Technicians in small wafer labs and repair bays move single silicon wafers by hand between cassettes, benches and inspection stages. They need hand tweezers that grip a wafer by its rim, without scratching it, marking the patterned front or letting it slip. The tool is squeezed shut in a gloved hand and opens by itself. It is used all day, close to instruments that a magnetic tool would disturb.

Wafers stand in cassettes or lie flat on a bench, and the tool should serve both. Each wafer should come to rest in the same place in the tool. The surfaces that touch wafers wear, and the user must be able to renew them without replacing the whole tool.

The maker is a small precision metalworking and plastics shop. It has no grinding or rolling machines, and its moulds open in one straight line.

| Need | Target or limit |
|---|---|
| Yearly volume | 3,000 |
| Wafers (SEMI M1) | 100 x 0.525, 125 x 0.625 and 150 x 0.675 mm; up to 28 g |
| Contact with the wafer | No metal; on the front, only within 3 mm of the rim |
| Cassette | Slots at 4.76 mm pitch, neighbouring slots full |
| Bench | Picks up a wafer that lies flat |
| Overall length | 165 mm at most |
| Width at the wafer | 35 mm at most |
| Mass | 35 g at most |
| Mouth at rest | 7 mm at least |
| Finger force to close, empty | 6 N at most, anywhere on the grips |
| Finger force to hold a 150 mm wafer level | 15 N at most, anywhere on the grips |
| Renewing worn surfaces | One common hand tool |
| Magnetism | None that a hand magnet can feel |
| Cleaning and use | Isopropanol wipe; ultrasonic wash in deionised water; 15 to 60 °C |

## Design

**A wafer held by its last few millimetres**

The hard case is the 150 mm wafer held level. The tool may touch only 3 mm of its front, so the wafer hangs out like a shelf. If the rim sits 8.4 mm inside the tool, the wafer's centre lies 67 mm ahead of the tool's front edge. The moment about that edge is 0.275 N x 67 mm = 18 N mm. A clamp 7.3 mm behind the edge must therefore press with 18 / 7.3 = 2.5 N. This sets the stiffness of the whole tool.

**Steel legs, plastic jaws**

One-piece plastic tweezers would keep metal off the wafer. But plastic is about a hundred times softer than steel, so for equal stiffness a 0.8 mm steel spring becomes 0.8 x (193/2)^⅓ = 3.7 mm, and a 2 mm grip becomes 9 mm. A plastic spring also creeps, and a scratched jaw would scrap the whole tool.

I choose two steel legs joined at the heel, each with a plastic paddle at the front. The lower paddle is a thin blade that goes behind the wafer. The upper one carries a lip that presses on the front. The tool is 150 mm long and 30 mm wide.

**A leg that bends in one place**

A plain 0.8 mm strip would close easily, but it bends all along its length. As a beam held at the heel and propped at the lip, it sags 7 x 15 x 128³ / (768 x 193,000 x 0.38) = 3.9 mm under 15 N. The legs have only about 1 mm each to spare at the grips, which would meet before the wafer was held.

So the grip is 2 mm thick, and only a short zone near the heel is thinned to 0.8 mm. To close, each leg turns through about half of 8 mm in 120 mm, or 0.033 rad. Over an effective 20 mm of spring, that takes 193,000 x (9 x 0.8³ / 12) x 0.033 / 20 = 122 N mm. With the fingers 47 mm ahead of the spring's middle, this is 2.6 N. At the rearmost grooves, 36 mm ahead of it, it is about 3.4 N. A 1 mm spring would double both figures and break the 6 N limit.

The levers pass 47 / 118 = 0.40 of any further force to the lip. Flexing of the leg takes some of that, and I estimate 0.355. A firm 15 N pinch then gives (15 - 2.6) x 0.355 = 4.4 N at the lip.

At the rear end of the spring that pinch leaves 15 x 52 - 4.4 x 123 = 240 N mm on a section 9.3 x 0.8 mm, or about 240 MPa. Annealed 316L would take a set. I specify 316L strip cold-rolled to a yield of 800 MPa at least. All-day use swings the stress between 0 and 240 MPa, an amplitude of 120 MPa, against a fatigue limit of some 270 MPa, a third of that strength. Hardened chromium steel would also be strong enough, but it is magnetic.

The nearer the fingers are to the spring, the less of their force reaches the lip. Only 28 mm ahead of the spring's middle, a level 150 mm wafer would need a pinch of about 16 N, over the 15 N limit. The grooves therefore end 36 mm ahead of it, where 16 x 28 / 36 = 12.4 N is enough. At the middle of the grips, 51 mm ahead, it takes about 9 N.

**Setting the mouth without a bend**

The legs must splay to open the mouth. Bending hard strip is the obvious way, but it springs back unevenly, and one degree of error moves a jaw 130 x tan 1° = 2.3 mm. Instead, the inner face of the last 15 mm is cut at 2.5 degrees. Two such faces laid together splay the legs by themselves. The cut rises 0.65 mm, which leaves a heel 1 mm thick within the 2 mm strip.

**Where the wafer stops**

Two pegs, 3.5 mm across and 20.5 mm apart, stand on the blade. A rim of any of the three sizes rests on both, which centres it. On the centreline the rim stops 8.4 mm (150 mm wafer) to 8.8 mm (100 mm wafer) behind the blade's edge. A single stop would let the wafer swing sideways.

The pegs stand 3.9 mm off the blade and enter 5 mm holes in the upper paddle while the lip is still more than 2 mm away. From then on the wafer can't slip past them, and the jaws can't cross.

**A lip that follows the rim**

Across 30 mm, the rim of a 100 mm wafer falls back by 2.3 mm. A straight lip set 2 mm in at the middle would miss the wafer at its ends. The lip is therefore an arc of 52 mm radius, concentric with the paddle's 50 mm concave nose. Its rounded crest lands 1.1 to 1.8 mm inside the round rim on all three sizes. Behind the crest the inner face sweeps away from the wafer.

The wafer's flat limits how far back the pegs may stand. With pegs 0.5 mm farther from the blade's edge, the crest's ends would land 3.2 mm in when the flat rests on both pegs, and its middle 3.3 mm in when a corner of the flat lies between them. Where the pegs stand, these are 2.7 and 2.8 mm. With the flat on both pegs, the middle of the crest is still 0.4 mm in.

The blade leans 1.2 mm in 30 mm toward the other jaw. By my estimate, this lays blade and lip parallel at a pinch of about 7 N. It needs a test.

**Getting under a flat wafer**

The blade's front edge is 0.15 mm thick, below the mid-height of the rounded rim on even a 0.525 mm wafer. The flanks rise from it at 14 degrees to the leg's inner face. A central pad 15 mm wide rises at 20 degrees and stiffens the edge. Where the rim stops, the blade is about 2.1 mm thick, well inside the 4.1 mm gap between wafers in a cassette.

**Fastening the paddles**

Snap hooks would need undercuts, which a straight-opening mould releases only through windows in the narrow stem, and glue would make the paddles permanent. Each paddle has a channel that takes the front 36 mm of the leg, with 0.10 to 0.15 mm of play a side at its floor. The channel walls keep the paddle straight. Two bought screws, ISO 2009 M2.5 x 4 in A4 stainless, 26 mm apart, hold it down.

The leg thins to 1.1 mm at its tip to leave plastic above it. At the front screw it is 1.24 mm thick, or 2.75 pitches of thread. That is enough for the light 0.07 N m which keeps the plastic from creeping.

**Making 6,000 legs and 6,000 paddles**

The legs are blanked from 2 mm hard strip, with an ear at each end to screw them down by. The heel face is milled from the inner side and everything else from the outer: spring, ramp, tapered tip and 30 V grooves. The grooves run out at both edges, so a 90 degree cutter can pass straight through. The ears are then clipped off and the legs tumbled.

The paddles are injection moulded in unfilled copolyester, which bears isopropanol and has no glass fibre to scratch a wafer. Outer walls, pegs and peg holes have 1 degree of draft, and the channels 3 degrees. The lower paddle holds to the core by its pegs and channel, so ejectors push on the pegs' tips and the channel floor, clear of the blade. The upper one holds by the pins of its holes and is pushed off on its outer face, away from the lip. A 0.15 mm edge won't fill in our mould, so the blade is moulded 0.8 mm thick at the front, 1.1 mm at the pad, and milled to its edge.

**Assembly**

1. Lay the legs heel to heel in a jig that locates them by their screw holes.
2. Make two spot welds through the heel and dress them flush. This comes before any plastic is near.
3. Fit the lower paddle from outside and drive its two screws.
4. Fit the upper paddle and drive its two screws.

**Check against the brief**

- Volume, 3,000: met; two moulds and one blanking tool suit it.
- Wafer sizes: met; all three rest on both pegs.
- No metal on the wafer: met; the steel starts about 4.9 mm behind the rim at worst, at a corner of the flat.
- Front contact within 3 mm: met on the round rim, 1.8 mm at worst at the lip's crest. Not yet shown at the flat: about 2.7 mm at the lip's ends if the wafer's flat is set against the pegs, and about 2.8 mm near the lip's middle if a corner of the flat lies between them on a 150 mm wafer. That leaves 0.2 mm for the tolerances of paddles, screws and welded legs, which must be added up before release.
- Cassette with full neighbours: **missed**. At full bite the upper nose stands about 4.6 mm off the wafer in a 4.1 mm gap, so the slot in front must be empty, and the tool must go in and out partly closed. I drew it so thick to keep the lip stiff, but the nose must be thinned on its outer face until it clears the neighbour with the lip open. How thin it can be before the lip grows too soft has to be worked out, then tried in a full cassette.
- Wafer flat on a bench: to be tested.
- Length: met, 150 mm. Width: met, 30 mm. Mass: met, 30 g.
- Mouth: met, 7.9 mm at its narrowest between lip and blade. The pegs fill about half of it, so the wafer must be led in along the blade.
- Closing force: met by calculation, about 3.4 N at the rearmost grooves.
- Holding force: met by calculation, about 9 N at the middle of the grips and 12.4 N at the rearmost grooves.
- No slipping with the tool pointing down: met when dry; at 2.5 N on the lip, a friction coefficient of 0.275 / (2 x 2.5) = 0.055 holds the wafer, and plastic on silicon has several times that.
- Renewal: met; two screws and a flat screwdriver.
- Magnetism: to be tested on each coil of strip and each lot of screws.
- Cleaning and temperature: the copolyester softens only above 100 °C; repeated washing is to be tested.

Other weak spots: the feather edge can nick, which is one reason the paddle comes off. The lower paddle's front screw head stands about 0.4 mm proud at its centre, because sinking it flush would leave only 0.2 mm of plastic beneath the countersink. The paddles are not static dissipative; the buyer must still say whether the wafers need that, and the choice of plastic stays open until then.

The model below does not yet have the thinner nose, and release waits for it.

design.py (build123d, millimetres) builds the pieces and their assembly, and ends with product, the parts list, where each made piece names the folder of its shop programs. Its other words: bodies: what moves as one, the first standing still; joins: how the copies of a body hold; joints: a tree, each at 0 in the pose drawn; stops: copies that meet at the end of a range; order: each copy with the way it comes from, and how far; show: about six seconds of the product at work; stands: false if it is held, hung or bolted down; flexes: a piece that bends as the hinge; carries: the load of its use; yearly: how many are made in a year; spec: the ratings, loads, sizes and flows of such a product.

FILE: design.py
"""Wafer tweezers for 100 to 150 mm wafers: two welded spring legs, each with a screwed-on polyester paddle."""
from math import atan, degrees, radians, sqrt, tan

from build123d import *

# In legs and paddles x runs from the blade's edge to the heel, y across, and z outward from the leg's inner face.

# Leg
LENGTH, TIP_X = 150, 15
GRIP_T, SPRING_T, HEEL_T = 2, 0.8, 1
STRIP_YIELD = 800  # MPa at least, from cold rolling; the spring bears 240 at a pinch of 15 N and 400 at the hardest
LEG_PLAN = [(TIP_X, 2, 1.9), (52, 2.8, 300), (81, 4.7, 200), (110, 4.2, 400), (LENGTH, 5.1, 4.9)]  # x, half width, radius
TIP_T = 1.1  # inside the paddle's stem the tang tapers to this
RAMP_X, SPRING_X, BLEND_R = 108, 116, 20
HEEL_X, SPLAY = 135, 2.5  # the heel's welding face is cut at the splay in place of a bend
EDGE_CHAMFER = 0.4
GROOVE_X, GROOVE_PITCH, GROOVE_COUNT, GROOVE_DEPTH = 60, 1, 30, 0.3  # 8 mm farther back, a level wafer would need 16 N

# Screw and countersink: ISO 2009 M2.5 x 4, slotted
THREAD_D, THREAD_PITCH, SCREW_L = 2.5, 0.45, 4
HEAD_D, HEAD_H, SLOT_W, SLOT_DEPTH = 4.7, 1.5, 0.6, 0.6
CLEAR_D, SINK_D = 2.7, 4.9
SCREW_X = (20.5, 46.5)

# Both paddles
PADDLE_W, SHOULDER_R, CORNER_R, EDGE_R = 30, 8, 0.5, 0.3
STEM_END, STEM_W, STEM_T = 51, 8, 4
DRAFT = 1
CHANNEL_PLAY, CHANNEL_DRAFT, CHANNEL_R = 0.1, 3, 0.3  # play beside the tang and radius, both at the floor
PEG_X, PEG_PITCH = 9.5, 20.5

# Upper paddle
UPPER_BACK, UPPER_CROWN_X = 20.5, 28
CREASE, BEVEL = (14.5, 3.3), (8.2, 2.2)  # x, z of the two creases across the outer face
NOSE_X, NOSE_R = 3, 50  # the radius of a SEMI M1 wafer of 100
NOSE_T, NOSE_LAND, NOSE_ANGLE = 0.8, 0.6, 72  # a steep facet follows the arc and leaves an even land
LIP_DROP, SWEEP_L = 2.3, 14
LIP_R, LIP_W, LIP_LEAD = 52, 1, 0.15  # the lip's round crest lands within 2.8 of the wafer's rim, flats included
PEG_HOLE_D = 5
MARKS, MARK_DEPTH = [(10.5, 4), (33.5, 4), (50, 2.5)], 0.1  # ejector marks: x, diameter
UPPER_SEATS = (3.7, STEM_T)  # z of the screws' tops

# Lower paddle
LOWER_BACK, LOWER_CROWN_X = 15.5, 42
BLADE_L, BLADE_DROP = 30, 1.2  # this lean lays blade and lip parallel at a pinch of about 7 N
LAND_T, PAD_W, PAD_L, PAD_T = 0.8, 15, 8, 1.1  # the front as moulded, before its edge is cut
EDGE_T, FLANK_ANGLE = 0.15, 14  # the feather edge passes under the round rim of a wafer that lies flat
PAD_ANGLE = 20
PEG_D, PEG_DROP, PEG_MARK_D = 3.5, 4.7, 1.5
LOWER_SEATS = (3.3, STEM_T)

# The largest wafer, SEMI M1: diameter and weight
WAFER_D, WAFER_N = 150, 0.3

# Worked out
SLOPE, TAPER = tan(radians(SPLAY)), tan(radians(DRAFT))
HEEL_RISE = (LENGTH - HEEL_X) * SLOPE
SPRING_END = HEEL_X - (HEEL_T - SPRING_T) / SLOPE
TANG_SLOPE = (GRIP_T - TIP_T) / (STEM_END - TIP_X)
EDGE = (0, 0, EDGE_T - BLADE_DROP)
PEGS = [(PEG_X, -PEG_PITCH / 2), (PEG_X, PEG_PITCH / 2)]
NOSE_CENTRE = NOSE_X - sqrt(NOSE_R**2 - (PADDLE_W / 2) ** 2)
WAFER_X = PEG_X - sqrt((WAFER_D + PEG_D) ** 2 - PEG_PITCH**2) / 2  # its centre, with the rim on both pegs
FLEX_X = (SPRING_X + HEEL_X) / 2
HORN_X = NOSE_CENTRE + sqrt(LIP_R**2 - (PADDLE_W / 2) ** 2)  # the ends of the lip's crest
JAW_GAP = 2 * (HEEL_X - HORN_X) * SLOPE - LIP_DROP - BLADE_DROP * (1 - HORN_X / BLADE_L)
CLOSE = degrees(atan(JAW_GAP / (FLEX_X - HORN_X)))
REACH = 40  # extent of the cutting bodies


def leg_plan():
    with BuildSketch() as plan:
        Polygon(*[(x, -y) for x, y, _ in LEG_PLAN], *[(x, y) for x, y, _ in LEG_PLAN[::-1]], align=None)
        for x, y, radius in LEG_PLAN:
            fillet([v for v in plan.vertices() if abs(v.X - x) + abs(abs(v.Y) - y) < 0.001], radius)
    return plan.sketch


def leg_side():
    """The leg seen edge on: its inner face, then heel, spring, ramp, grip and tang."""
    with BuildSketch(Plane.XZ) as side:
        Polygon((TIP_X, 0), (HEEL_X, 0), (LENGTH, HEEL_RISE), (LENGTH, HEEL_RISE + HEEL_T), (SPRING_END, SPRING_T),
                (SPRING_X, SPRING_T), (RAMP_X, GRIP_T), (STEM_END, GRIP_T), (TIP_X, TIP_T), align=None)
        fillet(side.vertices().filter_by_position(Axis.X, SPRING_X - 1, SPRING_END + 1), BLEND_R)
    return side.sketch


def make_leg():
    with BuildPart() as leg:
        extrude(leg_plan(), amount=GRIP_T)
        chamfer(leg.edges().group_by(Axis.Z)[-1], EDGE_CHAMFER)
        extrude(leg_side(), amount=REACH, both=True, mode=Mode.INTERSECT)
        with BuildSketch(Plane.XZ):  # V grooves
            with Locations([(GROOVE_X + i * GROOVE_PITCH, GRIP_T) for i in range(GROOVE_COUNT)]):
                RegularPolygon(GROOVE_DEPTH, 4)
        extrude(amount=REACH, both=True, mode=Mode.SUBTRACT)
        with Locations([(x, 0) for x in SCREW_X]):
            Hole(THREAD_D / 2)  # tapped M2.5
    return leg.part


def paddle_plan(back):
    with BuildSketch() as plan:
        half = [(0, PADDLE_W / 2), (back, PADDLE_W / 2), (back, STEM_W / 2), (STEM_END, STEM_W / 2)]
        Polygon(*[(x, -y) for x, y in half], *half[::-1], align=None)
        _, shoulder, end = plan.vertices().group_by(Axis.X)
        fillet([v for v in shoulder if abs(v.Y) < STEM_W], SHOULDER_R)
        fillet([v for v in shoulder if abs(v.Y) > STEM_W] + end, CORNER_R)
    return plan.sketch


def outer_rim(body, front=0):
    """The edges between a body's outer face and its drafted walls, behind x = front."""
    outer, walls = [], []
    for face in body.faces():
        rise = face.normal_at().Z
        (outer if rise > 0.5 else walls if rise > 0 else []).extend(face.edges())
    return [edge for edge in outer if edge in walls and edge.center().X > front]


def channel():
    """The drafted seat in which the leg's tang lies flush."""
    with BuildPart() as seat:
        with BuildSketch(Plane.XY.offset(-STEM_T)):
            add(leg_plan())
            offset(amount=CHANNEL_PLAY + (STEM_T + GRIP_T) * tan(radians(CHANNEL_DRAFT)))
        extrude(amount=STEM_T + GRIP_T, taper=CHANNEL_DRAFT)
        split(bisect_by=Plane((TIP_X, 0, TIP_T), z_dir=(TANG_SLOPE, 0, -1)))
        fillet(outer_rim(seat), CHANNEL_R)
    return seat.part


def screw_hole(top):
    """Clearance hole and 90 degree seat for a screw whose top lies at this height."""
    apex = top - HEAD_H - THREAD_D / 2
    with BuildPart() as hole:
        with BuildSketch(Plane.XZ):
            Polygon((0, 0), (CLEAR_D / 2, 0), (CLEAR_D / 2, apex + CLEAR_D / 2), (SINK_D / 2, apex + SINK_D / 2),
                    (SINK_D / 2, STEM_T), (0, STEM_T), align=None)
        revolve(axis=Axis.Z)
    return hole.part


def under_nose():
    """The room on the upper paddle's inner side: a round lip about the axis of the nose's arc, then a sweep up to the leg's face."""
    front, crest, sweep_end = (NOSE_R, LIP_LEAD - LIP_DROP), Vector(LIP_R, -LIP_DROP), Vector(NOSE_R + SWEEP_L, 0)
    lip_end = crest + (sweep_end - crest).normalized() * LIP_W
    with BuildPart() as room:
        with BuildSketch(Plane.XZ):
            with BuildLine():
                TangentArc(sweep_end, lip_end, tangent=(-1, 0))
                TangentArc(crest, lip_end, tangent=(1, 0))
                TangentArc(crest, front, tangent=(-1, 0))
                Polyline(front, (0, LIP_LEAD - LIP_DROP), (0, -REACH), (LENGTH, -REACH), (LENGTH, 0), sweep_end)
            make_face()
        revolve(axis=Axis.Z)
    return Pos(NOSE_CENTRE, 0) * Rot(0, 0, 180) * room.part


def make_upper_paddle():
    with BuildPart() as paddle:
        with BuildSketch(Plane.XY.offset(-LIP_DROP - LIP_LEAD)):
            add(paddle_plan(UPPER_BACK))
            with Locations((NOSE_CENTRE, 0)):
                Circle(NOSE_R, mode=Mode.SUBTRACT)
        extrude(amount=LIP_LEAD + LIP_DROP + STEM_T, taper=DRAFT)
        with BuildSketch(Plane.XZ):  # crown, slope and bevel
            with BuildLine():
                TangentArc((UPPER_CROWN_X, STEM_T), CREASE, tangent=(-1, 0))
                Polyline(CREASE, BEVEL, (NOSE_X, NOSE_T - LIP_DROP), (NOSE_X, STEM_T), (UPPER_CROWN_X, STEM_T))
            make_face()
        extrude(amount=REACH, both=True, mode=Mode.SUBTRACT)
        fillet(outer_rim(paddle, BEVEL[0]), EDGE_R)
        with Locations((NOSE_CENTRE, 0, NOSE_LAND - LIP_DROP)):  # facet along the arc
            Cone(NOSE_R, NOSE_R + STEM_T / tan(radians(NOSE_ANGLE)), STEM_T, rotation=(0, 0, 180),
                 align=(Align.CENTER, Align.CENTER, Align.MIN), mode=Mode.SUBTRACT)
        add([under_nose(), channel()], mode=Mode.SUBTRACT)
        with Locations(PEGS):  # drafted holes for the pegs
            Cone(PEG_HOLE_D / 2 - STEM_T * TAPER, PEG_HOLE_D / 2 + STEM_T * TAPER, 2 * STEM_T, mode=Mode.SUBTRACT)
        add([Pos(x, 0) * screw_hole(top) for x, top in zip(SCREW_X, UPPER_SEATS)], mode=Mode.SUBTRACT)
        for x, d in MARKS:
            spot, normal = paddle.part.find_intersection_points(Axis((x, 0, REACH), (0, 0, -1)))[0]
            with BuildSketch(Plane(spot - (0, 0, MARK_DEPTH), z_dir=normal)):
                Circle(d / 2)
            extrude(amount=STEM_T, dir=(0, 0, 1), mode=Mode.SUBTRACT)
    return paddle.part


def under_blade():
    """The room on the lower paddle's inner side: the blade is flat, and leans toward the other jaw."""
    with BuildPart() as room:
        with BuildSketch(Plane.XZ):
            Polygon((-BLADE_L, -2 * BLADE_DROP), (-BLADE_L, -REACH), (LENGTH, -REACH), (LENGTH, 0), (BLADE_L, 0), align=None)
        extrude(amount=REACH, both=True)
    return room.part


def lower_moulding():
    """The lower paddle before its edge is cut."""
    with BuildPart() as paddle:
        with BuildSketch(Plane.XY.offset(-BLADE_DROP)):
            add(paddle_plan(LOWER_BACK))
        extrude(amount=BLADE_DROP + STEM_T, taper=DRAFT)
        with BuildSketch(Plane.XZ):  # wedge
            with BuildLine():
                wedge = TangentArc((LOWER_CROWN_X, STEM_T), (0, LAND_T - BLADE_DROP), tangent=(-1, 0))
                Polyline(wedge @ 1, (0, STEM_T), wedge @ 0)
            make_face()
        extrude(amount=REACH, both=True, mode=Mode.SUBTRACT)
        fillet(outer_rim(paddle, LAND_T), EDGE_R)
        with BuildSketch(Plane.XZ):  # pad that stiffens the front edge
            Polygon((0, -BLADE_DROP), wedge @ (1 - PAD_L / LOWER_CROWN_X), (PAD_T * TAPER, PAD_T - BLADE_DROP), align=None)
        extrude(amount=PAD_W / 2, both=True)
        add([under_blade(), channel()], mode=Mode.SUBTRACT)
        with BuildSketch():  # pegs: the wafer's rim stops on them
            with Locations(PEGS):
                Circle(PEG_D / 2)
        extrude(amount=PEG_DROP, dir=(0, 0, -1), taper=DRAFT)
        fillet(paddle.edges().group_by(Axis.Z)[0], EDGE_R)
        with Locations([(x, y, -PEG_DROP) for x, y in PEGS]):  # ejector marks
            Cylinder(PEG_MARK_D / 2, 2 * MARK_DEPTH, mode=Mode.SUBTRACT)
        add([Pos(x, 0) * screw_hole(top) for x, top in zip(SCREW_X, LOWER_SEATS)], mode=Mode.SUBTRACT)
    return paddle.part


def make_lower_paddle():
    with BuildPart() as paddle:
        add(lower_moulding())
        split(bisect_by=Pos(EDGE) * Rot(0, -PAD_ANGLE, 0) * Plane.XY, keep=Keep.BOTTOM)  # lead-in across the pad
        with Locations(Pos(EDGE) * Rot(0, -FLANK_ANGLE, 0)):  # the flanks on both sides of it
            with GridLocations(0, PAD_W + REACH, 1, 2):
                Box(REACH, REACH, STEM_T, align=(Align.CENTER, Align.CENTER, Align.MIN), mode=Mode.SUBTRACT)
    return paddle.part


def make_screw():
    rim = HEAD_H - (HEAD_D - THREAD_D) / 2
    with BuildPart() as screw:
        with BuildSketch(Plane.XZ):
            Polygon((0, 0), (0, -SCREW_L), (THREAD_D / 2, -SCREW_L), (THREAD_D / 2, -HEAD_H), (HEAD_D / 2, -rim),
                    (HEAD_D / 2, 0), align=None)
        revolve(axis=Axis.Z)
        chamfer(screw.edges().sort_by(Axis.Z)[0], THREAD_PITCH / 2)
        Box(HEAD_D, SLOT_W, 2 * SLOT_DEPTH, mode=Mode.SUBTRACT)
    return screw.part


def jaw(side):
    """The place of a leg and its paddle: side 1 is the lower jaw (+y), -1 the upper."""
    return Pos(HEEL_X, 0, PADDLE_W / 2) * Rot(-90 * side, 0, 0) * Rot(0, SPLAY, 0) * Pos(-HEEL_X, 0, 0)


if __name__ == "__main__":
    leg, screw = make_leg(), make_screw()
    assembly = Compound(children=[
        jaw(1) * leg,  # Leg-1
        jaw(-1) * leg,  # Leg-2
        jaw(1) * make_lower_paddle(),  # Lower paddle-1
        jaw(-1) * make_upper_paddle(),  # Upper paddle-1
        *[jaw(1) * Pos(x, 0, z) * screw for x, z in zip(SCREW_X, LOWER_SEATS)],  # Screw
        *[jaw(-1) * Pos(x, 0, z) * screw for x, z in zip(SCREW_X, UPPER_SEATS)],  # Screw
    ])

product = {
    "name": "Wafer tweezers",
    "yearly": 3000,
    "pieces": {
        "Leg": {"folder": "leg", "material": "stainless steel 316L", "finish": "stainless steel"},
        # Unfilled, so that no glass fibre meets the wafer: an amorphous copolyester that bears isopropanol and softens above 100 C
        "Lower paddle": {"folder": "lower_paddle", "material": "copolyester", "finish": "#55555a plastic"},
        "Upper paddle": {"folder": "upper_paddle", "material": "copolyester", "finish": "#55555a plastic"},
        "Screw": {"bought": "ISO 2009 slotted countersunk screw M2.5 x 4, stainless A4", "material": "stainless steel 316",
                  "finish": "stainless steel",
                  "threads": [{"male": True, "d": THREAD_D, "pitch": THREAD_PITCH, "from": [0, 0, -HEAD_H], "to": [0, 0, -SCREW_L]}]},
    },
    "bodies": {"lower jaw": ["Leg-1", "Lower paddle-1", "Screw-1", "Screw-2"],
               "upper jaw": ["Leg-2", "Upper paddle-1", "Screw-3", "Screw-4"]},
    "joins": [["Leg-1", "Leg-2", "weld"]],  # two spot welds through the heel, dressed flush
    "joints": [{"name": "pinch", "type": "hinge", "on": "lower jaw", "moves": "upper jaw", "at": [FLEX_X, 0, PADDLE_W / 2],
                "axis": [0, 0, -1], "range": [0, CLOSE], "flexes": "Leg-2"}],
    "stops": [{"joint": "pinch", "at": CLOSE, "between": ["Upper paddle-1", "Lower paddle-1"]}],
    "order": [
        {"put": ["Leg-1"]},  # in a welding jig, which locates each leg by its screw holes
        {"put": ["Leg-2"], "from": [0, -1, 0], "travel": 10},
        {"put": ["Lower paddle-1"], "from": [SLOPE, 1, 0], "travel": 15},
        {"put": ["Screw-1", "Screw-2"], "from": [SLOPE, 1, 0], "travel": 10},  # all four to 0.07 N m, against creep
        {"put": ["Upper paddle-1"], "from": [SLOPE, -1, 0], "travel": 15},
        {"put": ["Screw-3", "Screw-4"], "from": [SLOPE, -1, 0], "travel": 10},
    ],
    "show": [{"move": {"pinch": CLOSE}, "seconds": 1.5}, {"move": {"pinch": 0}, "seconds": 1.5}] * 2,
    "carries": [{"on": ["Lower paddle-1"], "newtons": WAFER_N, "way": [0, 1, 0]}],
    "stands": False,
    "spec": {
        "size": [LENGTH, None, PADDLE_W], "grams": 30, "wafer": WAFER_D, "range_c": [15, 60],
        "wetted": ["Lower paddle-1", "Upper paddle-1", "Leg-1", "Leg-2", "Screw-1", "Screw-2", "Screw-3", "Screw-4"],
        "meets": ["deionised water", "isopropanol"],
        "mates": [["Lower paddle-1", "wafer 150"], ["Upper paddle-1", "wafer 150"]],
        # A firm pinch 47 mm ahead of the spring's middle gives 4.4 N at the lip; a level wafer's weight, at its centre, asks for 2.5
        "loads": [{"joint": "pinch", "newtons": 15},
                  {"on": "Lower paddle-1", "newtons": WAFER_N, "way": [0, 1, 0], "at": [WAFER_X, JAW_GAP / 2, PADDLE_W / 2]}],
    },
}
